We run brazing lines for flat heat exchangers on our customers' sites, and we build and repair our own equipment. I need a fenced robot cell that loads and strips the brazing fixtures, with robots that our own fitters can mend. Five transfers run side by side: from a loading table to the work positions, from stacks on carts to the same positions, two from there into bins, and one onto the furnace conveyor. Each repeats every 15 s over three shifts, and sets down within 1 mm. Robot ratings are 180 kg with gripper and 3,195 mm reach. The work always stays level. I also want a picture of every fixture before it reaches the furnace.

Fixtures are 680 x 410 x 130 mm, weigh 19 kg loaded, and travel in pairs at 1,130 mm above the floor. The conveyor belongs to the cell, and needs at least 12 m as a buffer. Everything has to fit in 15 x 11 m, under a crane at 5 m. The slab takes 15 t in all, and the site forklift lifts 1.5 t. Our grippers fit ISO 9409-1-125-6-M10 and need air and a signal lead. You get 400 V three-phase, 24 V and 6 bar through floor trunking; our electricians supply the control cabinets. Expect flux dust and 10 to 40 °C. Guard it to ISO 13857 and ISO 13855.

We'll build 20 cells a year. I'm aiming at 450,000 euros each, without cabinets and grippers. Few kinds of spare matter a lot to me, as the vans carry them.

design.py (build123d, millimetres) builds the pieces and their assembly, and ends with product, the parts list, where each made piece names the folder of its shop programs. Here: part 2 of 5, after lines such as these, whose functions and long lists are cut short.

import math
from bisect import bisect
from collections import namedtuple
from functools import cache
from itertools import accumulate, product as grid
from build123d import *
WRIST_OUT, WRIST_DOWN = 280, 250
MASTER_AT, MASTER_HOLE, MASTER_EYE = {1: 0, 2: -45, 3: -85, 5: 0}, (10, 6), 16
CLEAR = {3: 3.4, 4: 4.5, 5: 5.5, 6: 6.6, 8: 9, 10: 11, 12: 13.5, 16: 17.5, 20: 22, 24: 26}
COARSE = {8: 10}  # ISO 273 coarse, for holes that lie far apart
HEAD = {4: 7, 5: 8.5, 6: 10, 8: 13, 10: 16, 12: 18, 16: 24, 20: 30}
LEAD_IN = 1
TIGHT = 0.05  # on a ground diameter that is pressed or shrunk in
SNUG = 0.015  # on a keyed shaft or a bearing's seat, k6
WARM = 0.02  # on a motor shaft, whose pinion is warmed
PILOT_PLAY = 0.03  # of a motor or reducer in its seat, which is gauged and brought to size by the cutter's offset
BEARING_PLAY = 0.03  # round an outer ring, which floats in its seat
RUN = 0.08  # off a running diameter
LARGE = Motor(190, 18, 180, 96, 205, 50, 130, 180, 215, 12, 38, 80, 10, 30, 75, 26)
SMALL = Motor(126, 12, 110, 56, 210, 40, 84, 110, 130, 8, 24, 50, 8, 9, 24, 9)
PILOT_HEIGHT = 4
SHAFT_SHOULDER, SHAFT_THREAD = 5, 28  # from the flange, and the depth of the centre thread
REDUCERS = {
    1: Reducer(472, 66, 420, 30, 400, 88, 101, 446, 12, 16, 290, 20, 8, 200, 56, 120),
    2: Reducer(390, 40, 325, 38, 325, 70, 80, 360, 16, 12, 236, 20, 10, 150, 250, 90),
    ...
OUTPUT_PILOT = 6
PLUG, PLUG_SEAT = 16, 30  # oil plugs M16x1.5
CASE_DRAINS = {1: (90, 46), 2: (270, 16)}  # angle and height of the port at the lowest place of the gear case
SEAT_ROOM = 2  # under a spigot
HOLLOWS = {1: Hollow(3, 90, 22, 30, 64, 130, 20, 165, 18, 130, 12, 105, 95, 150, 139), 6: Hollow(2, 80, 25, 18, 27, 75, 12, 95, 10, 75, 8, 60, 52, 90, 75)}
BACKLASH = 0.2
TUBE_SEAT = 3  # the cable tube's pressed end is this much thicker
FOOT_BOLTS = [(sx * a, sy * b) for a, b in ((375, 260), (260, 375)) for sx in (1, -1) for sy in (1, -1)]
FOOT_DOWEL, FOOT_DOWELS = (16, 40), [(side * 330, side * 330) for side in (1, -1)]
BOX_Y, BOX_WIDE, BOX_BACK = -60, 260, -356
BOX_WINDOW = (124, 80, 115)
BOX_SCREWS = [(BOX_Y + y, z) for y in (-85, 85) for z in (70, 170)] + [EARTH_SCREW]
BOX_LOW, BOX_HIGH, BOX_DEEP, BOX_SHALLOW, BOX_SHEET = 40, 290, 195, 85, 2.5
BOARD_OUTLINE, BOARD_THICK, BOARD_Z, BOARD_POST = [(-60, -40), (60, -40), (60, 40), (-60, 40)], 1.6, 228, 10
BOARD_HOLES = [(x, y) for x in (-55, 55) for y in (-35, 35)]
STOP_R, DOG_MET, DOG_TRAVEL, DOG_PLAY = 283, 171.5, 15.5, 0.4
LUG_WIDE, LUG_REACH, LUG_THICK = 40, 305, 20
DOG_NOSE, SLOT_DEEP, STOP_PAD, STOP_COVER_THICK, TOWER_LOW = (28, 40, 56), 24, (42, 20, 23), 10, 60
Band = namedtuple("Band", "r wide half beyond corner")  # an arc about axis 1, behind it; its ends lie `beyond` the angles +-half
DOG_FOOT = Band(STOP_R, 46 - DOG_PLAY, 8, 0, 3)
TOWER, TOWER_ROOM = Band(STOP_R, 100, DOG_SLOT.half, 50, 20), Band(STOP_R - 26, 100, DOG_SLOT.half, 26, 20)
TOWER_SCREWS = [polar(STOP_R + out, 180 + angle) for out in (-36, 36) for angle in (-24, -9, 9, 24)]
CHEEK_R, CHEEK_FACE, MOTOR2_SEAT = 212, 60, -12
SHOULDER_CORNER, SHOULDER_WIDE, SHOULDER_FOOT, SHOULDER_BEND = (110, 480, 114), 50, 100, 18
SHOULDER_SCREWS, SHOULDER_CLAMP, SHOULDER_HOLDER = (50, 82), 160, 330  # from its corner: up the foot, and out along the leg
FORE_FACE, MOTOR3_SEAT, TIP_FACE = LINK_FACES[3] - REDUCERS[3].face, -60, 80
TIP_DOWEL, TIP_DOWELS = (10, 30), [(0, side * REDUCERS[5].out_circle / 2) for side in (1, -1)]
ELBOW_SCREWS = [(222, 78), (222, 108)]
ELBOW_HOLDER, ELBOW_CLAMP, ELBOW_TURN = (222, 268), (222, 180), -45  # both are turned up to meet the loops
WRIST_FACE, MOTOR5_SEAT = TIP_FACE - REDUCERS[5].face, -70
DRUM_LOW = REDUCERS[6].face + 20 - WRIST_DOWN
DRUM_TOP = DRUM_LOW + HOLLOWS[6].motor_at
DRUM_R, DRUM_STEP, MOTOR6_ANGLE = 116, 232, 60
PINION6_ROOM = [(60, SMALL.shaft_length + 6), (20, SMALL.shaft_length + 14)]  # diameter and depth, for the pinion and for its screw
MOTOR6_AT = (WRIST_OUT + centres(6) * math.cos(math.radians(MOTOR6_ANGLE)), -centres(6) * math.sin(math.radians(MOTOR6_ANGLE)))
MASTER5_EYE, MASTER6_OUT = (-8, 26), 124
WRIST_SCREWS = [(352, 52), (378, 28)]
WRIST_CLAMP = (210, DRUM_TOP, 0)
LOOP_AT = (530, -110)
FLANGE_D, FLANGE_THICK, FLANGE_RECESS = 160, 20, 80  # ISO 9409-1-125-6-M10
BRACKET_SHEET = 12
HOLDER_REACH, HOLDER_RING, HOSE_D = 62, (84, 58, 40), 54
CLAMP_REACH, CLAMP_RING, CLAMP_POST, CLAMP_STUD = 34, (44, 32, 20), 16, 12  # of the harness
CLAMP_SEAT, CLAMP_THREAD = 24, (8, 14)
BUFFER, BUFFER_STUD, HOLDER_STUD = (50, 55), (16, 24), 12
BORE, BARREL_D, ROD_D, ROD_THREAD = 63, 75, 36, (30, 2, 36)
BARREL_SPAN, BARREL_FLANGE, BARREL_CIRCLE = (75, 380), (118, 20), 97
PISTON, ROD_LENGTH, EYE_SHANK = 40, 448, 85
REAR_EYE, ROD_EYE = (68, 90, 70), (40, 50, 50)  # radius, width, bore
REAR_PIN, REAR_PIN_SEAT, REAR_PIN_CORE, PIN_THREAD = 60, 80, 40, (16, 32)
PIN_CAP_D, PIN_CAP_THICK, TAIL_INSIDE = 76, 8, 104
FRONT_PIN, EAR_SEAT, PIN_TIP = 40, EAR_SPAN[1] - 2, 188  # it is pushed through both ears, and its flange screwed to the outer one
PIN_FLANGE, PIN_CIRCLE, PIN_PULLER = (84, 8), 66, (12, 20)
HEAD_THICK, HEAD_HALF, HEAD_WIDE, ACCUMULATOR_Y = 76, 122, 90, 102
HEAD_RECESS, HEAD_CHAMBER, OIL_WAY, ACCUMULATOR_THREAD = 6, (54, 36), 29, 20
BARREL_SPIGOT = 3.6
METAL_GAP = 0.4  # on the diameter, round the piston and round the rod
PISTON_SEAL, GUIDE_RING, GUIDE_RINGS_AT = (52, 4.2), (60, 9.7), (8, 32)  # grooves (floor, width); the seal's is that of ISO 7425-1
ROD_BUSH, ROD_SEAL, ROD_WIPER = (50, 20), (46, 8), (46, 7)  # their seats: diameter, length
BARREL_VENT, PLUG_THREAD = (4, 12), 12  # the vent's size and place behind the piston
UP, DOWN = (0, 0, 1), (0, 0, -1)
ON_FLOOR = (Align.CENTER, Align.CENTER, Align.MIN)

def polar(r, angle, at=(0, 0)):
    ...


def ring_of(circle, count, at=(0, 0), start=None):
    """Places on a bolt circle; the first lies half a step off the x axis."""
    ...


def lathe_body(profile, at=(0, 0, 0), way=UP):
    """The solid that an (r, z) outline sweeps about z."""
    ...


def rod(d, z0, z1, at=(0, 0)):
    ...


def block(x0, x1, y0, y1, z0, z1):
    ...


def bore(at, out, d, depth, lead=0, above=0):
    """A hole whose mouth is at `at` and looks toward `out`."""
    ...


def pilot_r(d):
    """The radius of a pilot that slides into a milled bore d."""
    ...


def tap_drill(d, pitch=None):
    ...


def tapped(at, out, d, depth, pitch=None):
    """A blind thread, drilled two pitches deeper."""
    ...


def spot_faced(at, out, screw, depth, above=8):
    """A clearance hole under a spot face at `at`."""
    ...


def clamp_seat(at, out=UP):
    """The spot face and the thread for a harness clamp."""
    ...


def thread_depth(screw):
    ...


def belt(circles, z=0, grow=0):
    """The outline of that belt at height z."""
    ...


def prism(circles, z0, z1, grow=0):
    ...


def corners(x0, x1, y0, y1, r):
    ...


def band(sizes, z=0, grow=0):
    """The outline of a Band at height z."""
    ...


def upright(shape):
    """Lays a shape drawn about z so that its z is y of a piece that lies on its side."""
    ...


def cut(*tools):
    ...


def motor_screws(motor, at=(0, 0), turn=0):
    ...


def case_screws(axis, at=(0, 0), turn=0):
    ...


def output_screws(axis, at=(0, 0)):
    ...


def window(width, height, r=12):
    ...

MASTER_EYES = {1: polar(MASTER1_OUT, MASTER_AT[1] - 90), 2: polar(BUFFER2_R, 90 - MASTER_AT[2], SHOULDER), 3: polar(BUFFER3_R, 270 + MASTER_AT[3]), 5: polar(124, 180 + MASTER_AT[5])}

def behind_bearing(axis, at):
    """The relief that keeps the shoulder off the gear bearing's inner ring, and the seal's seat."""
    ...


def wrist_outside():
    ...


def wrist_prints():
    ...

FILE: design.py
def make_wrist_housing():
    stage, motor6, below, above = HOLLOWS[6], (MOTOR6_AT[0], -MOTOR6_AT[1]), (0, -1, 0), (0, 1, 0)
    bearing_top = DRUM_LOW + stage.gear_at + stage.width + 4 + stage.bearing
    with BuildPart() as part:
        add(wrist_outside())
        cut(*wrist_prints())
        # axis 5
        cut(rod(224, WRIST_FACE, WRIST_FACE + 8), bore((0, 0, WRIST_FACE), UP, REDUCERS[5].spigot_d, REDUCERS[5].spigot + SEAT_ROOM, LEAD_IN))
        cut(*[tapped((*p, WRIST_FACE), UP, 10, thread_depth(10)) for p in case_screws(5)])
        cut(rod(180, MOTOR5_SEAT - 8, MOTOR5_SEAT), bore((0, 0, MOTOR5_SEAT), DOWN, SMALL.pilot, 50, LEAD_IN), *[tapped((*p, MOTOR5_SEAT), DOWN, 8, 16) for p in motor_screws(SMALL)])
        # axis 6
        cut(block(150, 440, DRUM_LOW - 10, DRUM_LOW, -200, 200), block(DRUM_STEP, 440, DRUM_TOP, DRUM_TOP + 10, -200, 200))
        cut(bore((WRIST_OUT, DRUM_LOW, 0), below, REDUCERS[6].spigot_d, REDUCERS[6].spigot + SEAT_ROOM, LEAD_IN))
        cut(*[tapped((x, DRUM_LOW, -y), below, 8, thread_depth(8)) for x, y in case_screws(6, (WRIST_OUT, 0), MOTOR6_ANGLE)])
        cut(bore((WRIST_OUT, bearing_top - stage.bearing, 0), below, stage.bearing_d + BEARING_PLAY, stage.bearing, 0, 2), *behind_bearing(6, (WRIST_OUT, bearing_top, 0)))
        cut(bore((MOTOR6_AT[0], DRUM_TOP, MOTOR6_AT[1]), above, SMALL.pilot, PILOT_HEIGHT + 1), *[upright(rod(d, DRUM_TOP - depth, DRUM_TOP, motor6)) for d, depth in PINION6_ROOM])
        cut(*[tapped((x, DRUM_TOP, -y), above, 8, 16) for x, y in motor_screws(SMALL, motor6, MOTOR6_ANGLE)], *[tapped((x, DRUM_TOP, z), above, 8, 16) for x, z in WRIST_SCREWS])
        cut(rod(MASTER_HOLE[0], *MASTER5_EYE, MASTER_EYES[5]), bore((WRIST_OUT + MASTER6_OUT, DRUM_LOW, 0), below, *MASTER_HOLE))
        cut(*clamp_seat(WRIST_CLAMP, above))
    return part.part


# ================================================================ the arm's machined pieces
def turn_outline(profile):
    """Revolves an (r, z) outline into the part that is being built."""
    add(lathe_body(profile))


def sleeve(inner, outer, z0, z1):
    with BuildPart() as part:
        turn_outline([(inner / 2, z0), (outer / 2, z0), (outer / 2, z1), (inner / 2, z1)])
    return part.part


def key_top(d, key):
    """How far from the axis the keyway of a hub reaches (DIN 6885)."""
    return d / 2 + {8: 3.3, 10: 3.3, 12: 3.3, 20: 4.9}[key]


def tooth_outline(module, teeth):
    """Involute teeth of 20 degrees, one of them on the x axis."""
    angle, pitch_r = math.radians(20), module * teeth / 2
    base_r, root_r, tip_r = pitch_r * math.cos(angle), pitch_r - 1.25 * module, pitch_r + module
    involute = lambda r: math.tan(a := math.acos(min(base_r / r, 1))) - a
    half = lambda r: math.degrees((math.pi * module / 2 - BACKLASH) / (2 * pitch_r) + involute(pitch_r) - involute(r))
    low_r, edges, step = max(base_r, root_r), [], 360 / teeth
    for k in range(teeth):
        rise, fall = ([polar(r, k * step + side * half(r)) for r in (low_r, (low_r + tip_r) / 2, tip_r)] for side in (-1, 1))
        foot, next_foot = polar(root_r, k * step + half(low_r)), polar(root_r, (k + 1) * step - half(low_r))
        edges += [Edge.make_three_point_arc(*rise), Edge.make_line(rise[2], fall[2]), Edge.make_three_point_arc(*fall[::-1]), Edge.make_line(foot, next_foot)]
        if low_r > root_r:
            edges += [Edge.make_line(fall[0], foot), Edge.make_line(next_foot, polar(low_r, (k + 1) * step - half(low_r)))]
    return Face(Wire(edges))


def spur_gear(module, teeth, width, hole, key, hub=0):
    """The teeth stand on z = 0, and the hub hangs under them."""
    with BuildPart() as part:
        extrude(tooth_outline(module, teeth), width, dir=UP)
        if hub:
            add(rod(hub_d(hole), -hub, 0))
        cut(bore((0, 0, width), UP, hole, width + hub, LEAD_IN / 2), bore((0, 0, -hub), DOWN, hole, width, LEAD_IN / 2))
        cut(block(0, key_top(hole, key), -key / 2, key / 2, -hub, width))
    return part.part


def hub_d(hole):
    return round(hole) + 16


MOTORS = {1: LARGE, 2: LARGE, 3: LARGE, 5: SMALL, 6: SMALL}
PINION_EXTRA = 1  # a pinion stands so much beyond its wheel, and beyond the end of its shaft


def shrunk_bore(shaft, tight):
    """A gear goes on its k6 shaft warmed to 170 C, which leaves it 0.02 loose or more, so that no force passes through a bearing."""
    return shaft + SNUG - tight


def centre_gear(axis):
    stage = HOLLOWS[axis]
    return spur_gear(stage.module, stage.wheel, stage.width, shrunk_bore(stage.sleeve, TIGHT), stage.key)


def pinion_sizes(axis):
    """Its hub butts on the shaft's shoulder, and a screw in the shaft's end clamps it there."""
    stage, motor = HOLLOWS[axis], MOTORS[axis]
    teeth_at = stage.motor_at - stage.gear_at - stage.width - PINION_EXTRA
    return stage.module, stage.pinion, motor.shaft_length + PINION_EXTRA - teeth_at, shrunk_bore(motor.shaft, WARM), motor.key, teeth_at - SHAFT_SHOULDER


def make_centre_gear_1(): return centre_gear(1)
def make_centre_gear_6(): return centre_gear(6)
def make_pinion_1(): return spur_gear(*pinion_sizes(1))
def make_pinion_6(): return spur_gear(*pinion_sizes(6))


def tube_profile(axis):
    """The cable tube from its pressed end, which stands in the reducer's output."""
    stage, seat = HOLLOWS[axis], REDUCERS[axis].face // 4
    inner, outer, pressed, top = stage.tube_bore / 2, stage.tube / 2, (stage.tube + TUBE_SEAT + TIGHT) / 2, REDUCERS[axis].face + stage.tube_top
    return [(inner, 0), (pressed - 0.5, 0), (pressed, 0.5), (pressed, seat), (outer, seat), (outer, top - 3), (outer - 1, top), (inner, top)]


def cable_tube(axis):
    with BuildPart() as part:
        turn_outline(tube_profile(axis))
    return part.part


def make_cable_tube_1(): return cable_tube(1)
def make_cable_tube_6(): return cable_tube(6)


FLANGE_HOLE, FLANGE_GRIP, FLANGE_STEP = 56, 9, 8
FLANGE_THREADS = ring_of(REDUCERS[6].out_circle, 6, start=0)
FLANGE_DOWEL, *FLANGE_SCREWS = output_screws(6)  # the tool's dowel hole takes the place of one screw


def flange_profile():
    r, pilot, top = FLANGE_D / 2, REDUCERS[6].pilot / 2, FLANGE_THICK
    return [(pilot + 0.5, 0), (r - 1, 0), (r, 1), (r, top - 1), (r - 1, top), (FLANGE_RECESS / 2 + 0.5, top), (FLANGE_RECESS / 2, top - 0.5), (FLANGE_RECESS / 2, top - FLANGE_STEP),
            (FLANGE_HOLE / 2, top - FLANGE_STEP), (FLANGE_HOLE / 2, OUTPUT_PILOT + 1), (pilot, OUTPUT_PILOT + 1), (pilot, 0.5)]


def make_tool_flange():
    top = FLANGE_THICK
    with BuildPart() as part:
        turn_outline(flange_profile())
        cut(*[spot_faced((*p, FLANGE_GRIP), UP, 10, FLANGE_GRIP, top) for p in FLANGE_SCREWS])
        cut(*[rod(10, 0, top, p) for p in [*FLANGE_THREADS, FLANGE_DOWEL]])
    return part.part


def eye_outline(eye, end, half):
    """An eye as it is cut from plate, 2 longer than it is faced."""
    way = math.copysign(1, end)
    return [(0, 0, eye[0]), (end - 4 * way, (6 - half) * way, 6), (end - 4 * way, (half - 6) * way, 6)]


REAR_EYE_OUTLINE, ROD_EYE_OUTLINE = eye_outline(REAR_EYE, BARREL_SPAN[0], 50), eye_outline(ROD_EYE, -EYE_SHANK, 28)


def eye(sizes, outline, end):
    _, width, hole = sizes
    with BuildPart() as part:
        extrude(Face(belt(outline, -width / 2)), width, dir=UP)
        split(bisect_by=Plane((end, 0, 0), z_dir=(-end, 0, 0)))
        cut(bore((0, 0, width / 2), UP, hole, width, LEAD_IN))
    return part.part


def make_rear_eye(): return eye(REAR_EYE, REAR_EYE_OUTLINE, BARREL_SPAN[0])


def make_rod_eye():
    with BuildPart() as part:
        add(eye(ROD_EYE, ROD_EYE_OUTLINE, -EYE_SHANK))
        cut(tapped((-EYE_SHANK, 0, 0), (-1, 0, 0), ROD_THREAD[0], ROD_THREAD[2] + 4, ROD_THREAD[1]))
    return part.part


BARREL_LENGTH = BARREL_SPAN[1] - BARREL_SPAN[0]
BARREL_SCREWS = ring_of(BARREL_CIRCLE, 4)
BARREL_PROFILE = [(BORE / 2, 0), (BARREL_D / 2, 0), (BARREL_D / 2, BARREL_LENGTH - BARREL_FLANGE[1]), (BARREL_FLANGE[0] / 2, BARREL_LENGTH - BARREL_FLANGE[1]), (BARREL_FLANGE[0] / 2, BARREL_LENGTH),
                  (pilot_r(BARREL_D), BARREL_LENGTH), (pilot_r(BARREL_D), BARREL_LENGTH + BARREL_SPIGOT), (BORE / 2 + 1, BARREL_LENGTH + BARREL_SPIGOT), (BORE / 2, BARREL_LENGTH + 1)]


def make_balancer_barrel():
    with BuildPart() as part:
        turn_outline(BARREL_PROFILE)
        cut(*[rod(10, BARREL_LENGTH - BARREL_FLANGE[1], BARREL_LENGTH, p) for p in BARREL_SCREWS])
        cut(bore((0, -BARREL_D / 2, BARREL_VENT[1]), (0, -1, 0), BARREL_VENT[0], BARREL_D / 4))
    return part.part


SEAL_AT = HEAD_CHAMBER[1] + ROD_BUSH[1]

def make_balancer_head():
    with BuildPart() as part:
        Box(HEAD_WIDE, 2 * HEAD_HALF, HEAD_THICK, align=ON_FLOOR)
        cut(bore((0, 0, 0), DOWN, BARREL_D, HEAD_RECESS, LEAD_IN / 2), rod(HEAD_CHAMBER[0], 0, HEAD_CHAMBER[1]), rod(ROD_D + METAL_GAP, 0, HEAD_THICK))
        cut(rod(ROD_BUSH[0], 0, SEAL_AT), rod(ROD_SEAL[0], 0, SEAL_AT + ROD_SEAL[1]), bore((0, 0, HEAD_THICK), UP, *ROD_WIPER, LEAD_IN / 2))
        cut(*[rod(CLEAR[10], 0, HEAD_THICK, p) for p in BARREL_SCREWS])
        for side in (1, -1):  # oil ways to the accumulators
            cut(rod(20, 0, ACCUMULATOR_THREAD + 2, (0, side * ACCUMULATOR_Y)), rod(tap_drill(20, 1.5), 0, OIL_WAY + 7, (0, side * ACCUMULATOR_Y)))
            cut(bore((0, side * HEAD_HALF, OIL_WAY), (0, side, 0), tap_drill(12, 1.5), HEAD_HALF - 20), bore((0, side * HEAD_HALF, OIL_WAY), (0, side, 0), 12, PLUG_THREAD + 2))
    return part.part


ROD_RELIEF = (27, 4)
PISTON_GROOVES = [(floor, at - width / 2, at + width / 2) for (floor, width), at in zip((PISTON_SEAL, GUIDE_RING, GUIDE_RING), (PISTON / 2, *GUIDE_RINGS_AT))]
ROD_PROFILE = [(0, 0), ((BORE - METAL_GAP) / 2 - 1, 0), ((BORE - METAL_GAP) / 2, 1), ((BORE - METAL_GAP) / 2, PISTON), ((ROD_D - RUN) / 2, PISTON), ((ROD_D - RUN) / 2, ROD_LENGTH - 3), (ROD_D / 2 - 1, ROD_LENGTH),
               (ROD_THREAD[0] / 2, ROD_LENGTH), (ROD_THREAD[0] / 2, ROD_LENGTH + ROD_THREAD[2] - 1.5), (ROD_THREAD[0] / 2 - 1.5, ROD_LENGTH + ROD_THREAD[2]), (0, ROD_LENGTH + ROD_THREAD[2])]


def make_piston_rod():
    with BuildPart() as part:
        turn_outline(ROD_PROFILE)
        cut(*[sleeve(floor, BORE + 2, *span) for floor, *span in PISTON_GROOVES], sleeve(ROD_RELIEF[0], 33, ROD_LENGTH, ROD_LENGTH + ROD_RELIEF[1]))
    return part.part


REAR_PIN_LENGTH, FRONT_PIN_LENGTH = REAR_PIN_SEAT + REAR_EYE[1] + 2, EAR_SEAT - PIN_TIP + PIN_FLANGE[1]
PIN_SCREWS = ring_of(PIN_CIRCLE, 2, start=0)


def rear_pin_profile():
    seat, journal, top = (REAR_PIN + TIGHT) / 2, (REAR_PIN - RUN) / 2, REAR_PIN_LENGTH
    return [(0, 0), (seat - 1, 0), (seat, 3), (seat, REAR_PIN_SEAT), (journal, REAR_PIN_SEAT), (journal, top - 3), (journal - 1, top), (0, top)]


def front_pin_profile():
    r, flange, under, top = (FRONT_PIN - PILOT_PLAY) / 2, PIN_FLANGE[0] / 2, EAR_SEAT - PIN_TIP, FRONT_PIN_LENGTH
    return [(0, 0), (r - 1, 0), (r, 3), (r, under), (flange, under), (flange, top - 1), (flange - 1, top), (0, top)]


def make_rear_pin():
    with BuildPart() as part:
        turn_outline(rear_pin_profile())
        cut(tapped((0, 0, 0), DOWN, *PIN_THREAD), tapped((0, 0, REAR_PIN_LENGTH), UP, *PIN_THREAD))
    return part.part


def make_front_pin():
    with BuildPart() as part:
        turn_outline(front_pin_profile())
        cut(tapped((0, 0, FRONT_PIN_LENGTH), UP, *PIN_PULLER), *[rod(CLEAR[8], 0, FRONT_PIN_LENGTH, p) for p in PIN_SCREWS])
    return part.part


# ================================================================ flat and bent sheet
Plate = namedtuple("Plate", "thick outline holes threads windows", defaults=((), (), ()))  # holes and threads: (x, y, d)


def outline_wire(outline):
    """Circles (x, y, r) give the belt round them, points (x, y) a polygon."""
    return outline if isinstance(outline, Wire) else belt(outline) if len(outline[0]) == 3 else Wire.make_polygon(outline)


def centred(length, width, r=6):
    return corners(-length / 2, length / 2, -width / 2, width / 2, r)


def plate(sizes):
    with BuildPart() as part:
        extrude(Face(outline_wire(sizes.outline), [outline_wire(w) for w in sizes.windows]), sizes.thick, dir=UP)
        if sizes.holes or sizes.threads:
            cut(*[rod(d, 0, sizes.thick, (x, y)) for x, y, d in (*sizes.holes, *sizes.threads)])
    return part.part


ELBOW_BRACKET = Plate(BRACKET_SHEET, [(*ELBOW_SCREWS[0], 20), (*ELBOW_HOLDER, 42)], [(*p, CLEAR[8]) for p in ELBOW_SCREWS], [(*ELBOW_HOLDER, 12), (*ELBOW_CLAMP, CLAMP_THREAD[0])])
LOOP_SCREWS = [polar(43, a, (LOOP_AT[0], -LOOP_AT[1])) for a in (43, 223)]
WRIST_BRACKET = Plate(BRACKET_SHEET, [(365, -40, 32), (LOOP_AT[0], -LOOP_AT[1], 56)], [*[(x, -z, CLEAR[8]) for x, z in WRIST_SCREWS], (LOOP_AT[0], -LOOP_AT[1], HOLDER_RING[1])], [(*p, 8) for p in LOOP_SCREWS])


PIN_CAP = Plate(PIN_CAP_THICK, [(0, 0, PIN_CAP_D / 2)], [(0, 0, CLEAR[PIN_THREAD[0]])])
STOP_COVER = Plate(STOP_COVER_THICK, band(TOWER), [(*p, CLEAR[8]) for p in TOWER_SCREWS], windows=[band(Band(STOP_R, DOG_NOSE[0] + 2, DOG_TRAVEL, DOG_NOSE[1] / 2 + 15, 4))])
SUNK_HEAD = 18  # of an M8 screw
LUG_SCREWS = sorted(case_screws(1))[:4]  # the four rearmost of reducer 1, in its own frame
LUG_ROOT = Band(REDUCERS[1].case_circle / 2 + 7, 56, 34, 22, 6)


def lug_outline():
    with BuildSketch() as sketch:
        add(Face(band(LUG_ROOT)))
        with Locations((-(LUG_REACH + LUG_ROOT.r) / 2, 0)):
            RectangleRounded(LUG_REACH - LUG_ROOT.r, LUG_WIDE, 4)
        fillet([v for v in sketch.vertices() if abs(v.Y) < LUG_WIDE and v.X > -STOP_R], 6)
    return sketch.face().outer_wire()


STOP_LUG = Plate(LUG_THICK, lug_outline(), [(*p, CLEAR[12]) for p in LUG_SCREWS])


def make_stop_dog():
    with BuildPart() as part:
        extrude(Face(band(DOG_FOOT).moved(Pos(STOP_R, 0))), SLOT_DEEP - DOG_PLAY, dir=UP)
        extrude(Face(belt(centred(*DOG_NOSE[:2]))), DOG_NOSE[2], dir=UP)
    return part.part


def make_stop_cover():
    with BuildPart() as part:
        add(plate(STOP_COVER))
        with Locations([(x, y, STOP_COVER_THICK) for x, y, _ in STOP_COVER.holes]):
            CounterSinkHole(CLEAR[8] / 2, SUNK_HEAD / 2, counter_sink_angle=90)
    return part.part


def make_stop_lug(): return plate(STOP_LUG)
def make_pin_cap(): return plate(PIN_CAP)
def make_elbow_bracket(): return plate(ELBOW_BRACKET)
def make_wrist_bracket(): return plate(WRIST_BRACKET)


def folded(points, thick, radius, length):
    """Sheet bent along its outer line `points`, whose corners all turn left, drawn out along z."""
    ways = [(Vector(b) - Vector(a)).normalized() for a, b in zip(points, points[1:])]
    inward = [Vector(-w.Y, w.X) for w in ways]
    shifts = [inward[0], *((a + b) / (1 + a.dot(b)) for a, b in zip(inward, inward[1:])), inward[-1]]
    inner = [Vector(p) + s * thick for p, s in zip(points, shifts)]
    face = Face(Wire.make_polygon([*(v for v in map(Vector, points)), *inner[::-1]]))
    for line, r in ((list(map(Vector, points)), radius + thick), (inner, radius)):
        face = face.fillet_2d(r, [v for v in face.vertices() if any((Vector(v) - p).length < 1e-6 for p in line[1:-1])])
    return Solid.extrude(face, (0, 0, length))


SHOULDER_LINE = [(0, SHOULDER_FOOT), (0, 0), (SHOULDER_HOLDER + SHOULDER_WIDE / 2, 0)]


def make_shoulder_bracket():
    """Its foot lies on x = 0, and its leg on y = 0."""
    t, middle = BRACKET_SHEET, SHOULDER_WIDE / 2
    with BuildPart() as part:
        add(folded(SHOULDER_LINE, t, SHOULDER_BEND, SHOULDER_WIDE))
        cut(*[bore((t, y, middle), (1, 0, 0), CLEAR[8], t) for y in SHOULDER_SCREWS])
        cut(bore((SHOULDER_HOLDER, t, middle), (0, 1, 0), 12, t), bore((SHOULDER_CLAMP, t, middle), (0, 1, 0), CLAMP_THREAD[0], t))
    return part.part


BOX_TALL = BOX_HIGH - BOX_LOW
BOX_SLOPE = math.atan2(BOX_DEEP - BOX_SHALLOW, BOX_TALL)
# Two folded halves are seam-welded into a closed box; the lid presses a foam seal on its front, and an entry plate shuts its back.
LID_LIP, LID_LENGTH, LID_HALF = 24, 270, BOX_WIDE / 2 + 1 + BOX_SHEET
FRONT_WINDOW, LID_SEAL = (196, 232), 10
LID_SCREWS = list(grid((-118, 118), (-85, 85)))
# Bulkhead housings of EN 175301-801 in the right wall, sizes 24B and 10B
Connector = namedtuple("Connector", "at flange screws window")
CONNECTORS = {"Motor connector": Connector((115, 82), (140, 44), (130, 32), (108, 35)), "Data connector": Connector((125, 34), (93, 44), (83, 32), (60, 35))}
AIR_INLET, AIR_INLET_D = (115, 100), 16  # for a gripper, in the left wall
RIVET_HOLE, RIVET_HEAD, CONNECTOR_FLANGE = 6, 2, 5
ENTRY_THICK, ENTRY_CONDUIT = 8, (-30, 0)
ENTRY_WAYS = {1: [(12, -22), (50, -22)], 2: [(12, 0), (50, 0)], 3: [(12, 22), (50, 22)], 5: [(33, -9), (33, -26)], 6: [(33, 9), (33, 26)]}  # each axis's motor and resolver cable
CABLE_SIZES = {axis: (14 if motor is LARGE else 10, 7) for axis, motor in MOTORS.items()}


def box_depth(y):
    return BOX_DEEP - (y - BOX_LOW) * math.tan(BOX_SLOPE)


LID_PLANE = Plane((0, (BOX_LOW + BOX_HIGH) / 2, box_depth((BOX_LOW + BOX_HIGH) / 2)), (1, 0, 0), (0, math.sin(BOX_SLOPE), math.cos(BOX_SLOPE)))
BOX_HOLES = [*[(BOX_Y - y, z, CLEAR[8]) for y, z in BOX_SCREWS], *[(x, y + BOARD_Z, 4.2) for x, y in BOARD_HOLES]]
BOX_OPENING = [(x, y + BOX_WINDOW[2], r) for x, y, r in window(*BOX_WINDOW[:2])]
FRONT_WIDE = BOX_WIDE - 2 * BOX_SHEET


def connector_screws(sizes, at=(0, 0)):
    return [(at[0] + u * sizes.screws[0] / 2, at[1] + v * sizes.screws[1] / 2) for u, v in grid((1, -1), (1, -1))]


WALL_NUTS = [p for sizes in CONNECTORS.values() for p in connector_screws(sizes, sizes.at)]


def make_junction_box():
    half, t = BOX_WIDE / 2, BOX_SHEET
    with BuildPart() as part:
        add(folded([(-half, BOX_DEEP + 1), (-half, 0), (half, 0), (half, BOX_DEEP + 1)], t, t, BOX_TALL).moved(Plane((0, BOX_HIGH, 0), (1, 0, 0), (0, -1, 0)).location))
        split(bisect_by=LID_PLANE, keep=Keep.BOTTOM)
        cut(prism(BOX_OPENING, 0, t), *[rod(d, 0, t, (x, y)) for x, y, d in BOX_HOLES])
        cut(*[bore((half, *p), (1, 0, 0), RIVET_HOLE, t) for p in WALL_NUTS], bore((-half, *AIR_INLET), (-1, 0, 0), AIR_INLET_D, t))
        cut(*[prism(window(*sizes.window, 4), -t, 0).moved(Plane((half, *sizes.at), (0, 1, 0), (1, 0, 0)).location) for sizes in CONNECTORS.values()])
    return part.part


def make_junction_front():
    """The sloping face with the top and the bottom wall, in the lid's frame."""
    t, half = BOX_SHEET, FRONT_WIDE / 2
    line = [LID_PLANE.to_local_coords(Vector(0, y, z)) for y, z in ((BOX_HIGH, t), (BOX_HIGH, BOX_SHALLOW), (BOX_LOW, BOX_DEEP), (BOX_LOW, t))]
    with BuildPart() as part:
        add(folded([(p.Y, p.Z) for p in line], t, t, FRONT_WIDE).moved(Plane.YZ.offset(-half).location))
        fillet([e for e in part.edges() if e.length < 2 * t and e.center().Z < -LID_LIP], t)  # these corners lie in the box's bends
        cut(prism(window(*FRONT_WINDOW, 6), -t, 0), *[rod(RIVET_HOLE, -t, 0, p) for p in LID_SCREWS])
    return part.part


def make_junction_lid():
    half, t = LID_HALF, BOX_SHEET
    with BuildPart() as part:
        add(folded([(half, -LID_LIP), (half, t), (-half, t), (-half, -LID_LIP)], t, t, LID_LENGTH).moved(Plane((0, LID_LENGTH / 2, 0), (1, 0, 0), (0, -1, 0)).location))
        cut(*[rod(CLEAR[4], 0, t, p) for p in LID_SCREWS])
    return part.part


def make_lid_seal():
    inner = [size + 2 for size in FRONT_WINDOW]
    return plate(Plate(RIVET_HEAD + 0.6, window(*(size + 2 * LID_SEAL for size in inner), 7 + LID_SEAL), windows=[window(*inner, 7)]))


def make_entry_plate():
    with BuildPart() as part:
        add([prism(window(*BOX_WINDOW[:2]), 0, BOX_SHEET, 0.2), prism(window(*BOX_WINDOW[:2]), BOX_SHEET, ENTRY_THICK, 5)])
        cut(rod(HOSE_D, 0, ENTRY_THICK, ENTRY_CONDUIT), *[rod(d, 0, ENTRY_THICK, p) for axis, ways in ENTRY_WAYS.items() for d, p in zip(CABLE_SIZES[axis], ways)])
    return part.part


def make_air_inlet():
    with BuildPart() as part:
        add(hex_headed(AIR_INLET_D, 20, 19, 12))
        cut(rod(8, -20, 12))
    return part.part


def make_thin_nut():
    with BuildPart() as part:
        with BuildSketch():
            RegularPolygon(12, 6, major_radius=False)
            Circle(AIR_INLET_D / 2, mode=Mode.SUBTRACT)
        extrude(amount=8)
    return part.part


def make_resolver_board():
    return plate(Plate(BOARD_THICK, BOARD_OUTLINE, [(*p, 3.2) for p in BOARD_HOLES]))


# ================================================================ bought parts of the arm
def motor_bearing(motor):
    """Bore, outside and width: 6209 and 6006."""
    return (45, 85, 19) if motor is LARGE else (30, 55, 13)


def motor_room(motor):
    return motor.corner * 2 - 24 if motor is SMALL else motor.body - 20


def motor_sockets(motor):
    """Where the power and the resolver socket end, on the housing's +x side."""
    return [(motor.body / 2 + 20, 0, 62 - motor.length), (motor.body / 2 + 16, 0, 24 - motor.length)]


def motor_housing(motor):
    journal, outer, width = motor_bearing(motor)
    end = -motor.length - motor.cap
    with BuildPart() as part:
        with BuildSketch():
            Rectangle(motor.flange, motor.flange)
            Circle(motor.circle / 2 + 1.45 * motor.screw, mode=Mode.INTERSECT)
            with Locations(motor_screws(motor)):
                Circle(CLEAR[motor.screw] / 2, mode=Mode.SUBTRACT)
        extrude(amount=-motor.plate)
        with BuildSketch(Plane.XY.offset(-motor.plate)):
            Rectangle(motor.body, motor.body)
            Rectangle(2 * motor.corner, 2 * motor.corner, rotation=45, mode=Mode.INTERSECT)
        extrude(amount=motor.plate - motor.length)
        turn_outline([(0, 0), (pilot_r(motor.pilot), 0), (pilot_r(motor.pilot), PILOT_HEIGHT), (0, PILOT_HEIGHT)])
        turn_outline([(0, -motor.length), (motor.cap_d / 2 + 8, -motor.length), (motor.cap_d / 2 + 8, -motor.length - 12), (motor.cap_d / 2, -motor.length - 12), (motor.cap_d / 2, end + 6), (motor.cap_d / 2 - 6, end), (0, end)])
        add([bore(p, (1, 0, 0), d, 24) for p, d in zip(motor_sockets(motor), (28, 22))])
        cut(lathe_body([(0, 6), (journal / 2 + 0.5, 6), (journal / 2 + 0.5, -6), (outer / 2, -6), (outer / 2, -6 - width), (motor_room(motor) / 2, -6 - width), (motor_room(motor) / 2, width - motor.length),
                        (outer / 2, width - motor.length), (outer / 2, -motor.length), (motor.cap_d / 2 - 6, -motor.length), (motor.cap_d / 2 - 6, end + 8), (0, end + 8)]))
    return part.part


def motor_rotor(motor):
    journal, _, width = motor_bearing(motor)
    r, core, shaft, rear = (journal - RUN) / 2, motor_room(motor) * 0.3 - 1, (motor.shaft + SNUG) / 2, width - motor.length + 0.1
    with BuildPart() as part:
        turn_outline([(0, motor.shaft_length), (shaft - 1, motor.shaft_length), (shaft, motor.shaft_length - 1), (shaft, SHAFT_SHOULDER), (r, SHAFT_SHOULDER), (r, -6.1 - width), (r + 4, -6.1 - width), (r + 4, -40), (core, -40), (core, rear + 46),
                      (r + 4, rear + 46), (r + 4, rear), (r, rear), (r, -motor.length), (8, -motor.length), (8, -motor.length - 26), (0, -motor.length - 26)])
        add(block(0, key_top(motor.shaft, motor.key) - 0.3, -motor.key / 2, motor.key / 2, motor.shaft_length * 0.4, motor.shaft_length - 4))
        cut(bore((0, 0, motor.shaft_length), UP, motor.screw, SHAFT_THREAD))
    return part.part


@cache
def motor_parts(motor):
    journal, outer, width = motor_bearing(motor)
    room, rear = motor_room(motor), width - motor.length
    return {"housing": motor_housing(motor), "rotor": motor_rotor(motor), "stator": sleeve(room * 0.6, room, rear + 42, -34), "brake": sleeve(journal + 10, room, rear, rear + 36),
            "resolver": sleeve(17, motor.cap_d - 12, -motor.length - 24, -motor.length - 6), "bearing": sleeve(journal, outer, 0, width)}


def race(unit):
    """The main bearings' bore, outside and width."""
    outer = min(unit.spigot_d, unit.body_d) - (24 if unit.kg > 20 else 20)
    return outer - (28 if unit.kg > 20 else 16), outer, (unit.spigot + unit.body) // 5


def ring_groove(unit):
    """The O-ring on the spigot: groove diameter, cord, and where it lies."""
    return unit.spigot_d - 5, 3, -8


def drain_port(axis):
    angle, height = CASE_DRAINS[axis]
    return Plane((*polar(REDUCERS[axis].flange_d / 2 - 1, angle), height), z_dir=(*polar(1, angle), 0))


def reducer_case(axis):
    unit = REDUCERS[axis]
    inner, outer, width = race(unit)
    spigot, rib, (groove, _, at) = pilot_r(unit.spigot_d), (inner + outer) / 4, ring_groove(unit)
    with BuildPart() as part:
        turn_outline([(outer / 2, -unit.spigot), (spigot - 1, -unit.spigot), (spigot, 1 - unit.spigot), (spigot, at - 2), (groove / 2, at - 2), (groove / 2, at + 2), (spigot, at + 2), (spigot, 0), (unit.flange_d / 2, 0),
                      (unit.flange_d / 2, unit.flange), (unit.body_d / 2, unit.flange), (unit.body_d / 2, unit.body), (outer / 2, unit.body), (outer / 2, unit.body - 8 - width), (rib, unit.body - 8 - width),
                      (rib, 5 - unit.spigot + width), (outer / 2, 5 - unit.spigot + width)])
        cut(*[rod(CLEAR[unit.case_screw], 0, unit.flange, p) for p in case_screws(axis)])
        if axis in CASE_DRAINS:
            port = drain_port(axis)
            cut(bore(port.origin, port.z_dir, PLUG, unit.flange_d / 2 - rib), bore(port.origin, -port.z_dir, PLUG_SEAT, 2))
    return part.part


MOTOR_GAPS = {2: CHEEK_FACE - MOTOR2_SEAT, 3: FORE_FACE - MOTOR3_SEAT, 5: WRIST_FACE - MOTOR5_SEAT}


def input_d(axis):
    return HOLLOWS[axis].sleeve + 10 if axis in HOLLOWS else MOTORS[axis].shaft + 18


def reducer_output(axis):
    unit = REDUCERS[axis]
    inner, outer, _ = race(unit)
    journal, top, pilot = (inner - RUN) / 2, unit.face + OUTPUT_PILOT, pilot_r(unit.pilot)
    with BuildPart() as part:
        turn_outline([(0, -unit.spigot), (journal + 5, -unit.spigot), (journal + 5, 4.95 - unit.spigot), (journal, 4.95 - unit.spigot), (journal, unit.body - 7.95), (outer / 2 - 6, unit.body - 7.95),
                      (outer / 2 - 6, unit.face), (pilot, unit.face), (pilot, top - 1), (pilot - 1, top), (0, top)])
        cut(rod(input_d(axis) + RUN, -unit.spigot, unit.body - 14))
        if axis in HOLLOWS:
            cut(rod(HOLLOWS[axis].tube + 1, 0, top), rod(HOLLOWS[axis].tube + TUBE_SEAT, unit.face - unit.face // 4, top))
        else:
            cut(rod(input_d(axis) + 8, 1.95, 10.05))
        cut(*[bore((*p, unit.face), UP, unit.out_screw, thread_depth(unit.out_screw)) for p in output_screws(axis)])
        if axis == 5:
            cut(*[bore((*p, unit.face), UP, TIP_DOWEL[0], TIP_DOWEL[1] / 2) for p in TIP_DOWELS])
    return part.part


def reducer_input(axis):
    unit, motor, r = REDUCERS[axis], MOTORS[axis], input_d(axis) / 2
    with BuildPart() as part:
        if axis in HOLLOWS:
            stage = HOLLOWS[axis]
            seat, top, end = (stage.sleeve + SNUG) / 2, -stage.gear_at - stage.width - 4 - stage.bearing, unit.body - 14.1
            turn_outline([(stage.tube / 2 + 2, end), (r - LEAD_IN, end), (r, end - LEAD_IN), (r, -stage.gear_at), (seat, -stage.gear_at), (seat, top + 1), (seat - 1, top), (stage.tube / 2 + 2, top)])
            add(block(stage.sleeve / 2 - 2, key_top(stage.sleeve, stage.key) - 0.3, -stage.key / 2, stage.key / 2, 2 - stage.gear_at - stage.width, -stage.gear_at))
        else:
            mouth, floor = 12 - MOTOR_GAPS[axis], motor.shaft_length + 1 - MOTOR_GAPS[axis]
            add([rod(2 * r, mouth, unit.body - 14.1), rod(2 * r + 6, 2, 10)])  # its collar keeps it in the unit when the motor is drawn off
            cut(rod(motor.shaft + 3 * SNUG, mouth, floor), block(0, key_top(motor.shaft, motor.key), -motor.key / 2, motor.key / 2, mouth, floor))
    return part.part


def o_ring(inner, cord):
    with BuildPart() as part:
        Torus((inner + cord) / 2, cord / 2)
    return part.part


def cap_screw(d, length, washer=None):
    """ISO 4762, with or without a captive washer (diameter, thickness)."""
    lift = washer[1] if washer else 0
    with BuildPart() as part:
        add([rod(d, lift - length, lift), rod(HEAD[d], lift, lift + d)])
        if washer:
            add(rod(washer[0], 0, lift))
        with BuildSketch(Plane.XY.offset(lift + d)):
            RegularPolygon({4: 3, 5: 4, 6: 5, 8: 6, 10: 8, 12: 10, 16: 14, 20: 17}[d] / 2, 6, major_radius=False)
        extrude(amount=-0.55 * d, mode=Mode.SUBTRACT)
    return part.part


def hex_headed(d, length, flats, head):
    with BuildPart() as part:
        with BuildSketch():
            RegularPolygon(flats / 2, 6, major_radius=False)
        extrude(amount=head)
        add(rod(d, -length, 0))
    return part.part


def turned(profile):
    with BuildPart() as part:
        turn_outline(profile)
    return part.part


def dowel_pin(d, length):
    """ISO 2338."""
    return turned([(0, 0), (0.4 * d, 0), (d / 2, d / 10), (d / 2, length - d / 10), (0.4 * d, length), (0, length)])


def make_accumulator():
    with BuildPart() as part:
        with BuildSketch(Plane.XZ):
            with BuildLine():
                Polyline((13, 192), (13, 200), (0, 200), (0, -ACCUMULATOR_THREAD), (10, -ACCUMULATOR_THREAD), (10, 0), (18, 0), (18, 36))
                ThreePointArc((18, 36), (50, 58), (62, 96))
                Line((62, 96), (62, 132))
                ThreePointArc((62, 132), (48, 172), (13, 192))
            make_face()
        revolve(axis=Axis.Z)
    return part.part


def make_pressure_gauge():
    with BuildPart() as part:
        add(hex_headed(12, PLUG_THREAD, 17, 12))
        add(bore((10, 0, 28), (1, 0, 0), 40, 22))
    return part.part


def make_hose_holder():
    outer, inner, width = HOLDER_RING
    with BuildPart() as part:
        add([rod(12, -HOLDER_STUD, 0), rod(30, 0, HOLDER_REACH - inner / 2 - 4), bore((width / 2, 0, HOLDER_REACH), (1, 0, 0), outer, width)])
        cut(bore((width, 0, HOLDER_REACH), (1, 0, 0), inner, 2 * width))
    return part.part


def make_harness_clamp():
    # Its rubber insert, which has a hole for each cable, is not drawn
    outer, inner, width = CLAMP_RING
    with BuildPart() as part:
        add([rod(CLAMP_THREAD[0], -CLAMP_STUD, 0), rod(CLAMP_POST, 0, CLAMP_REACH - inner / 2 - 2), bore((width / 2, 0, CLAMP_REACH), (1, 0, 0), outer, width)])
        cut(bore((width, 0, CLAMP_REACH), (1, 0, 0), inner, 2 * width))
    return part.part


def make_hose_socket():
    with BuildPart() as part:
        turn_outline([(HOLDER_RING[1] / 2, 0), (52, 0), (52, 10), (35, 10), (35, 80), (HOLDER_RING[1] / 2, 80)])
        cut(*[rod(CLEAR[8], 0, 10, (x, 0)) for x in (-43, 43)])
    return part.part


def connector(sizes):
    """Insert, gasket, flange and hood."""
    (long, wide), top = sizes.window, RIVET_HEAD + CONNECTOR_FLANGE
    with BuildPart() as part:
        add([prism(window(long - 2, wide - 2, 4), -14, 0), prism(window(long + 8, wide + 8, 8), 0, 96), prism(window(*sizes.flange, 5), RIVET_HEAD, top)])
        cut(*[rod(CLEAR[4], 0, top, p) for p in connector_screws(sizes)])
    return part.part


# ================================================================ the cell
Tube = namedtuple("Tube", "w h wall length mitre holes", defaults=(0, ()))  # holes: (place, way out, diameter, depth, tapped)
ARM_PLACES = [(-3610, 1020), (-3550, 4550), (0, 0), (20, 2580), (-50, 4810)]
ARM_FOOT = 900
OUTLET, LEAD_D, AIR_HOSE, LEAD_HOLE = (50, 80, 25), 5, 6, 10
ANCHOR_TAB = Plate(10, corners(-20, 20, 0, 85, 4), [(0, 64, CLEAR[12])], [(0, 28, 12)])  # an anchor, and a jacking screw that holds the leg level while it is shimmed

PEDESTAL_SIZE, PEDESTAL_TUBE, PEDESTAL_LOW_RAIL = 1030, 150, 260
# Each foot is levelled on two jacking screws, which come out again once it is grouted.
PEDESTAL_FOOT = Plate(20, centred(300, 300, 15), [(x, y, 24) for x in (-112, 112) for y in (-112, 112)], [(side * 112, 0, 16) for side in (1, -1)])
PEDESTAL_TOP = Plate(20, centred(PEDESTAL_SIZE, PEDESTAL_SIZE, 15), windows=[centred(520, 520, 120)])
# The four pads lie across the foot's corners. They are faced, drilled and bored in one set-up after welding; two of them take a dowel.
PAD_AT, PAD_BLANK, DOWEL_SUNK = Rot(0, 0, -45) * Pos(0, 450, 0), 50, 24
PAD_DOWEL, *PAD_BOLTS = (tuple((PAD_AT.inverse() * Pos(x, y)).position)[:2] for x, y in FOOT_DOWELS + FOOT_BOLTS if x > 0 and y > 0)
MOUNTING_PAD = Plate(PAD_BLANK - 3, centred(260, 145, 20), threads=[(*p, 24) for p in PAD_BOLTS])
PEDESTAL_FRAME = ARM_FOOT - MOUNTING_PAD.thick - PEDESTAL_TOP.thick
PEDESTAL_LEG = Tube(PEDESTAL_TUBE, PEDESTAL_TUBE, 6, PEDESTAL_FRAME - PEDESTAL_FOOT.thick)
PEDESTAL_RAIL = Tube(PEDESTAL_TUBE, PEDESTAL_TUBE, 6, PEDESTAL_SIZE - 2 * PEDESTAL_TUBE)

CONVEYOR_END, CONVEYOR_Y, CONVEYOR_WIDE = 6380, 6585, 1610
CONVEYOR_TOP, CONVEYOR_FRAME, CONVEYOR_LOW_RAIL, FRAME_TUBE = 1130, 1010, 300, 60
ROLLER_D, ROLLER_PITCH, AXLE_D, AXLE_FLATS, AXLE_THREAD = 76, 125, 20, 17, (16, 12)
# sections from the free end: kind, and where a middle pair of legs stands
SECTIONS = [("long", 1000), ("short", None), ("short", None), ("long", 1700), ("end", 1690)]
SECTION_LENGTHS = {"short": 17 * ROLLER_PITCH, "long": 24 * ROLLER_PITCH, "end": 27 * ROLLER_PITCH}
ZONE_ROLLERS = 6  # at most; the middle one is a motor roller, and poly-V belts link it to the others
LINK_BELT = (7, 3.5)  # ISO 9982 profile PJ, three ribs wide
BELT_ROOT, BELT_GROOVES = 60, (30, 55)  # the grooves lie so far from a tube's far end
# A comb is an angle whose foot is welded along its rail. The axles drop into its slots; nuts and leads lie in the trough behind it
COMB_THICK, COMB_FOOT, COMB_LOW, COMB_HIGH, LEAD_NOTCH = 6, 46, 34, 76, (40, 20)
CONVEYOR_LEG = Tube(FRAME_TUBE, FRAME_TUBE, 3, CONVEYOR_FRAME - FRAME_TUBE)
CONVEYOR_CROSS = Tube(FRAME_TUBE, FRAME_TUBE, 3, CONVEYOR_WIDE - FRAME_TUBE)
CONVEYOR_BEAMS = {kind: Tube(FRAME_TUBE, FRAME_TUBE, 3, length) for kind, length in SECTION_LENGTHS.items()}
RAIL_HIGH, RAIL_WALL, FISH_SCREW = 150, 6, 50
CONVEYOR_RAILS = {kind: Tube(RAIL_HIGH, FRAME_TUBE, RAIL_WALL, length, holes=[((0, -FRAME_TUBE / 2, z), (0, -1, 0), 8, RAIL_WALL, True) for z in (FISH_SCREW, length - FISH_SCREW)])
                  for kind, length in SECTION_LENGTHS.items()}
FISHPLATE = Plate(6, centred(160, 80), [(side * FISH_SCREW, 0, CLEAR[8] + 1) for side in (1, -1)])
RAIL_STRIP, RAIL_STRIPS = Plate(5, centred(2460, 100)), (-5130, -2610)  # on the far rail
AXLE_HEIGHT = CONVEYOR_TOP - ROLLER_D / 2 - CONVEYOR_FRAME
ROLLER_SPAN = CONVEYOR_WIDE - FRAME_TUBE - 2 * COMB_FOOT  # between the combs
AXLE_SLOT = (AXLE_FLATS + 0.4, AXLE_HEIGHT - COMB_LOW - AXLE_D / 2)  # width, and its floor above the comb's foot


def axle_places(length):
    return [x - ROLLER_PITCH / 2 for x in range(length, 0, -ROLLER_PITCH)]


def notch_places(length):
    return (ROLLER_PITCH, length - ROLLER_PITCH)


STRAND_WIDE, STRAND_HIGH, STRAND_SCREW = 45, 80, 100  # its screws stand so far from its ends
STRAND_DRUM, STRAND_BELT, STRAND_AXLE, STRAND_FOOT = 50, (36, 2), 12, 20
DECK_SPAN, DECK_BEARERS = (-245, 1505), (-205, 150, 540, 1150, 1465)
LANE, FIXTURE = 245, (680, 410, 130)
DECK_STRANDS, DECK_STRAND = [side * LANE + y for side in (1, -1) for y in (-150, 150)], DECK_SPAN[1] - DECK_SPAN[0] - 20
DECK_SCREWS = [(s * (DECK_STRAND / 2 - STRAND_SCREW), y, COARSE[8]) for s in (1, -1) for y in DECK_STRANDS]
DECK_LEADS = [(-600, y, LEAD_HOLE) for y in DECK_STRANDS]
# Each stop is a guided air cylinder that raises a blade in each lane 30 above the conveying plane; it is drawn lowered
Guided = namedtuple("Guided", "long stroke reach screws")
CYLINDER_WIDE, CYLINDER_HIGH, CYLINDER_AXIS, CYLINDER_BACK, SLIDE_SCREWS = 130, 56, 32, -80, (-22, 22)
CYLINDERS = {"Pusher": Guided(340, 250, 390, (20, 130)), "Lift": Guided(140, 50, 78, (-50, 20))}
LIFT_AT, LIFT_CROSS = 895, CONVEYOR_FRAME - FRAME_TUBE / 2  # the heights of a stop's cylinder, and of the cross tube that it hangs on
LIFT_HANGER = Plate(10, corners(-65, 65, -80, 115, 6), [(0, y, CLEAR[8]) for y in CYLINDERS["Lift"].screws])
LIFT_CARRIER = Plate(10, centred(680, 40), [(x, 0, CLEAR[8]) for x in SLIDE_SCREWS])
BLADE_HIGH = 127
STOP_BLADE = Plate(10, corners(-95, 95, 0, BLADE_HIGH, 3))
CONVEYOR_STOPS, DECK_STOP = [(5505, -1), (2380, -1), (-995, 1)], 1000  # x, and the way from its cross tube
STOP_BAR = Plate(15, centred(90, 230))

STATION_DECK = Plate(6, centred(DECK_SPAN[1] - DECK_SPAN[0] - 10, ROLLER_SPAN - 4), DECK_SCREWS + DECK_LEADS,
                     windows=[[(x + DECK_STOP - sum(DECK_SPAN) / 2, y + side * LANE, r) for x, y, r in centred(24, 204)] for side in (1, -1)])
SENSOR_POST, SHORT_POST, EYE_HEIGHT = Tube(25, 25, 3, 250), Tube(25, 25, 3, STRAND_HIGH), 1195
SENSOR_POSTS, CONVEYOR_EYES = (4640, 4865), (4865, 4640, 1660, -700)  # the tall posts
CONVEYOR_PAIRS = [5065, 1960, 350, -1390]

STATION_X, STATION_WIDE, STATION_HIGH, STATION_LEVELS = (-120, 800), 1810, 2270, (1300, 1770)
STATION_POST = Tube(FRAME_TUBE, FRAME_TUBE, 3, STATION_HIGH)
STATION_RAIL = Tube(FRAME_TUBE, FRAME_TUBE, 3, STATION_X[1] - STATION_X[0] - FRAME_TUBE)
STATION_CROSS = Tube(FRAME_TUBE, FRAME_TUBE, 3, STATION_WIDE - FRAME_TUBE)
STATION_MULLION = Tube(FRAME_TUBE, FRAME_TUBE, 3, STATION_LEVELS[1] - STATION_LEVELS[0] - FRAME_TUBE)
STATION_PANE = Plate(5, centred(STATION_X[1] - STATION_X[0] + 20, STATION_HIGH - STATION_LEVELS[0]))

STAND_OUT = 1110  # at full stroke the heads of a pusher's screws stop 2 short of a centred pair of fixtures
STANDS = [(x, CONVEYOR_Y - way * STAND_OUT, way) for x, way in ((5180, 1), (5180, -1), (2100, 1), (2100, -1), (-1090, 1), (-1330, -1))]  # x, y, and the way it pushes
STAND_SIZE, STAND_TUBE, STAND_HIGH, STAND_LEVELS = (310, 390), 40, 1200, (130, 520, 1180)
STAND_LEG = Tube(STAND_TUBE, STAND_TUBE, 2, STAND_HIGH)
STAND_RAILS = [Tube(STAND_TUBE, STAND_TUBE, 2, size - STAND_TUBE) for size in STAND_SIZE]
PUSHER_PORTS = [(x, -15, LEAD_HOLE) for x in (-20, 20)]
POST_HOLE, FENCE_SCREW, STAND_BUTTON = 12, 5, (125, -30)  # the two outermost stands carry a stop button
STAND_TOP = Plate(10, centred(STAND_SIZE[0] + STAND_TUBE, STAND_SIZE[1] + STAND_TUBE), [(0, y, CLEAR[8]) for y in CYLINDERS["Pusher"].screws] + PUSHER_PORTS,
                  [(STAND_BUTTON[0] + side * POST_HOLE, STAND_BUTTON[1], FENCE_SCREW) for side in (1, -1)])
PUSHER_PLATE = Plate(10, centred(560, 90), [(x, 22, CLEAR[8]) for x in SLIDE_SCREWS])

LINE_X, LINE_SPAN, LINE_LEGS, LINE_LEG_X = -1780, (-700, 5600), (-600, 340, 1400, 3540, 4650, 5500), 340
LINE_LANE, LINE_STRAND = 240, LINE_SPAN[1] - LINE_SPAN[0]
LINE_STRANDS = [side * LINE_LANE + x for side in (1, -1) for x in (-155, 155)]
LINE_BED = CONVEYOR_TOP - STRAND_HIGH
LINE_STATIONS = [-150 + 1295 * k for k in range(5)]
LINE_LEG = Tube(FRAME_TUBE, FRAME_TUBE, 3, LINE_BED - FRAME_TUBE)
LINE_CROSS = Tube(FRAME_TUBE, FRAME_TUBE, 3, 980, holes=[((s * FRAME_TUBE / 2, 0, 490 + x), (s, 0, 0), d, 3, False) for x in LINE_STRANDS for s, d in ((-1, CLEAR[8]), (1, 16))])  # a key reaches each screw through the lower wall
LINE_BEAM = Tube(FRAME_TUBE, FRAME_TUBE, 3, LINE_STRAND / 2)
LINE_LOW_RAIL = 740
LINE_TIE = Tube(FRAME_TUBE, FRAME_TUBE, 3, LINE_CROSS.length - 2 * FRAME_TUBE)
LINE_GUIDE, GUIDE_PLAY = Tube(25, 25, 3, LINE_STRAND / 2), 6  # beside a pair of fixtures
# Raised, a pair of lifter plates stops the fixtures at the station before it; the last station has fixed blades.
LIFTER_LONG, STOP_PLAY = 480, 2
LIFTER_PLATE = Plate(10, centred(240, LIFTER_LONG), windows=[corners(-85, 85, y - 22, y + 22, 8) for y in (-160, -60, 60, 160)])
COVER_PLATES, COVER_SIZE = [(-1930, 2540), (-1880, 3790)], (800, 920, 80)

GANTRY_WIDE, GANTRY_SPAN, GANTRY_HIGH, GANTRY_TIE, GANTRY_BRACE_REACH = 1400, (-1210, 7500), 4040, 2660, 980
GANTRY_X, GANTRY_FAR_TIE = -1795, 3480
GANTRY_CROSSES = [-80 + 1293 * k for k in range(5)]
GANTRY_POST = Tube(FRAME_TUBE, FRAME_TUBE, 3, GANTRY_HIGH)
GANTRY_BEAM = Tube(FRAME_TUBE, FRAME_TUBE, 3, (GANTRY_SPAN[1] - GANTRY_SPAN[0] - FRAME_TUBE) / 2)
GANTRY_CROSS = Tube(FRAME_TUBE, FRAME_TUBE, 3, GANTRY_WIDE - FRAME_TUBE)
GANTRY_SPINE = Tube(FRAME_TUBE, FRAME_TUBE, 3, GANTRY_SPAN[1] - GANTRY_CROSSES[-1] - FRAME_TUBE)
GANTRY_BRACE = Tube(40, 40, 3, GANTRY_BRACE_REACH * math.sqrt(2), 45)
SPINE_X, SPINE_CAMERA = 290, 6600
CAMERA_BRACKET = Plate(6, centred(80, 460), [(0, y, CLEAR[6]) for y in (-190, -110)])

CART_SIZE, CART_DECK, CART_TUBE, CASTOR_HIGH, CASTOR_WHEEL = (1040, 1150), 440, 60, 165, 125
BIN_CARTS, STACK_CARTS = [(1100, 605), (1100, 2285)], [(-4235, 3430), (-4235, 2150)]
CART_PLATE = Plate(5, centred(*CART_SIZE, 12))
CART_SIDE = Tube(CART_TUBE, CART_TUBE, 3, CART_SIZE[1])
CART_END = Tube(CART_TUBE, CART_TUBE, 3, CART_SIZE[0] - 2 * CART_TUBE)
CART_LEG = Tube(80, 80, 4, CART_DECK - CART_PLATE.thick - CART_TUBE - CASTOR_HIGH)
BIN_RIM, BIN_FLOOR, BIN_WIDE, BIN_HIGH, BIN_SHEET = (-510, 460), (-350, 460), 976, 470, 2
BIN_LINE = [(BIN_RIM[0], BIN_HIGH), (BIN_FLOOR[0], 0), (BIN_FLOOR[1], 0), (BIN_RIM[1], BIN_HIGH)]
BIN_SIDE = Plate(BIN_SHEET, BIN_LINE)
HANDLE_D, HANDLE_WALL, HANDLE_SPAN, HANDLE_HIGH, HANDLE_BEND = 32, 3, 940, 480, 80
HANDLE_STUB, HANDLE_LEAN = 80, 10
RACK_X, RACK_LEVELS, RACK_TUBE, PEG_RISE, PEGS = 40, (830, 1640), 40, 10, (-515, -320, 320, 515)
RACK_POST = Tube(RACK_TUBE, RACK_TUBE, 2, RACK_LEVELS[1] - RACK_TUBE / 2)
RACK_TOP = Tube(RACK_TUBE, RACK_TUBE, 2, CART_SIZE[1])
RACK_BAR = Tube(RACK_TUBE, RACK_TUBE, 2, CART_SIZE[1] - 2 * RACK_TUBE)
PEG_D, PEG_WALL, PEG_LENGTH = 25, 2.5, 360
STACKS = [(-310, 5), (165, 4)]  # x on the cart, fixtures high
DOCK_X, DOCK_HEIGHT = 400, CART_DECK - CART_PLATE.thick - CART_TUBE / 2
DOCK_LINE, DOCK_WIDE, DOCK_SHEET, DOCK_BEND = [(0, CART_DECK), (0, 0), (170, 0)], 100, 12, 18
DOCK_ANCHORS = (75, 140)
DOCK_BLOCK = Plate(50, centred(90, 44), threads=[(0, 0, 12)])  # it leaves a bin cart room to steer past the middle post

TABLE_AT, TABLE_SIZE, TABLE_HIGH = (-4170, -80), (1170, 976), 1230
TABLE_LEAF = Plate(6, centred(TABLE_SIZE[0] / 2 - 4, TABLE_SIZE[1]))
TABLE_LEG = Tube(50, 50, 3, TABLE_HIGH - TABLE_LEAF.thick)
TABLE_RAILS = [Tube(50, 50, 3, size - 100) for size in TABLE_SIZE]
TABLE_LEVELS = (300, TABLE_LEG.length - 25)

FENCE_X, FENCE_Y, FENCE_HIGH, FENCE_LOW, HEADER_LOW = (-6440, 1210), (-1500, 7990), 2170, 120, 1390
BAY, SIDE_BAY, CONVEYOR_GATE, TABLE_GATE = 850, 890, 2320, 1790
POST_TUBE, POST_LOW, PANEL_TUBE = 50, 90, 25
MESH, WIRE = (23, 200), 4  # slots 19 wide, which ISO 13857 lets stand 120 from a hazard
POST_WALL, POST_PLATE, POST_STEM, OUTLET_ASIDE = 5, (140, 80, 12), 40, 100
PANEL_SCREWS, HEADER_SCREWS, CURTAIN_LOW = (300, 2130), (1430, 2130), 240
BUTTON_BOX, BUTTONS_AT, BUTTON_D = (40, 150, 45), (-50, -115), 22  # under its screws: the stop button, and the reset button of an opening
FENCE_POST = Tube(POST_TUBE, POST_TUBE, POST_WALL, FENCE_HIGH - POST_LOW, holes=[((way[0] * POST_TUBE / 2 - way[1] * s, way[1] * POST_TUBE / 2 + way[0] * s, z - POST_LOW), way, FENCE_SCREW, POST_WALL, True)
                                                                    for way in ((1, 0, 0), (0, 1, 0), (-1, 0, 0), (0, -1, 0)) for s in (-POST_HOLE, POST_HOLE) for z in sorted({*PANEL_SCREWS, *HEADER_SCREWS})])


def corner_radius(sizes):
    return 2 * sizes.wall


def box_tube(sizes):
    """Sawn hollow section along z; a mitre cuts both ends toward each other."""
    over = sizes.w * bool(sizes.mitre)
    with BuildPart() as part:
        with BuildSketch(Plane.XY.offset(-over)):
            RectangleRounded(sizes.w, sizes.h, corner_radius(sizes))
            RectangleRounded(sizes.w - 2 * sizes.wall, sizes.h - 2 * sizes.wall, corner_radius(sizes) - sizes.wall, mode=Mode.SUBTRACT)
        extrude(amount=sizes.length + 2 * over)
        if sizes.mitre:
            lean = math.tan(math.radians(sizes.mitre))
            split(bisect_by=Plane((0, 0, 0), z_dir=(-lean, 0, 1)))
            split(bisect_by=Plane((0, 0, sizes.length), z_dir=(-lean, 0, -1)))
        if sizes.holes:
            cut(*[bore(at, out, d, depth + 0.5, 0, 1) for at, out, d, depth, _ in sizes.holes])
    return part.part


def comb(length):
    """Along x; its face lies on y = 0, and its foot, on z = 0, points to +y."""
    with BuildPart() as part:
        add(folded([(0, COMB_HIGH), (0, 0), (COMB_FOOT, 0)], COMB_THICK, COMB_THICK, length).moved(Plane.YZ.location))
        cut(*[block(x - AXLE_SLOT[0] / 2, x + AXLE_SLOT[0] / 2, 0, COMB_THICK, AXLE_SLOT[1], COMB_HIGH) for x in axle_places(length)])
        cut(*[block(x - LEAD_NOTCH[0] / 2, x + LEAD_NOTCH[0] / 2, COMB_FOOT - LEAD_NOTCH[1], COMB_FOOT, 0, COMB_THICK) for x in notch_places(length)])
    return part.part


def make_anchor_tab(): return plate(ANCHOR_TAB)
def make_pedestal_foot(): return plate(PEDESTAL_FOOT)
def make_pedestal_leg(): return box_tube(PEDESTAL_LEG)
def make_pedestal_rail(): return box_tube(PEDESTAL_RAIL)
def make_pedestal_top(): return plate(PEDESTAL_TOP)
def make_conveyor_leg(): return box_tube(CONVEYOR_LEG)
def make_conveyor_cross(): return box_tube(CONVEYOR_CROSS)
def make_short_beam(): return box_tube(CONVEYOR_BEAMS["short"])
def make_long_beam(): return box_tube(CONVEYOR_BEAMS["long"])
def make_end_beam(): return box_tube(CONVEYOR_BEAMS["end"])
def make_short_rail(): return box_tube(CONVEYOR_RAILS["short"])
def make_long_rail(): return box_tube(CONVEYOR_RAILS["long"])
def make_end_rail(): return box_tube(CONVEYOR_RAILS["end"])
def make_short_comb(): return comb(SECTION_LENGTHS["short"])
def make_long_comb(): return comb(SECTION_LENGTHS["long"])
def make_end_comb(): return comb(SECTION_LENGTHS["end"])
def make_station_deck(): return plate(STATION_DECK)
def make_stop_bar(): return plate(STOP_BAR)
def make_sensor_post(): return box_tube(SENSOR_POST)
def make_short_post(): return box_tube(SHORT_POST)
def make_fishplate(): return plate(FISHPLATE)
def make_rail_strip(): return plate(RAIL_STRIP)
def make_lift_hanger(): return plate(LIFT_HANGER)
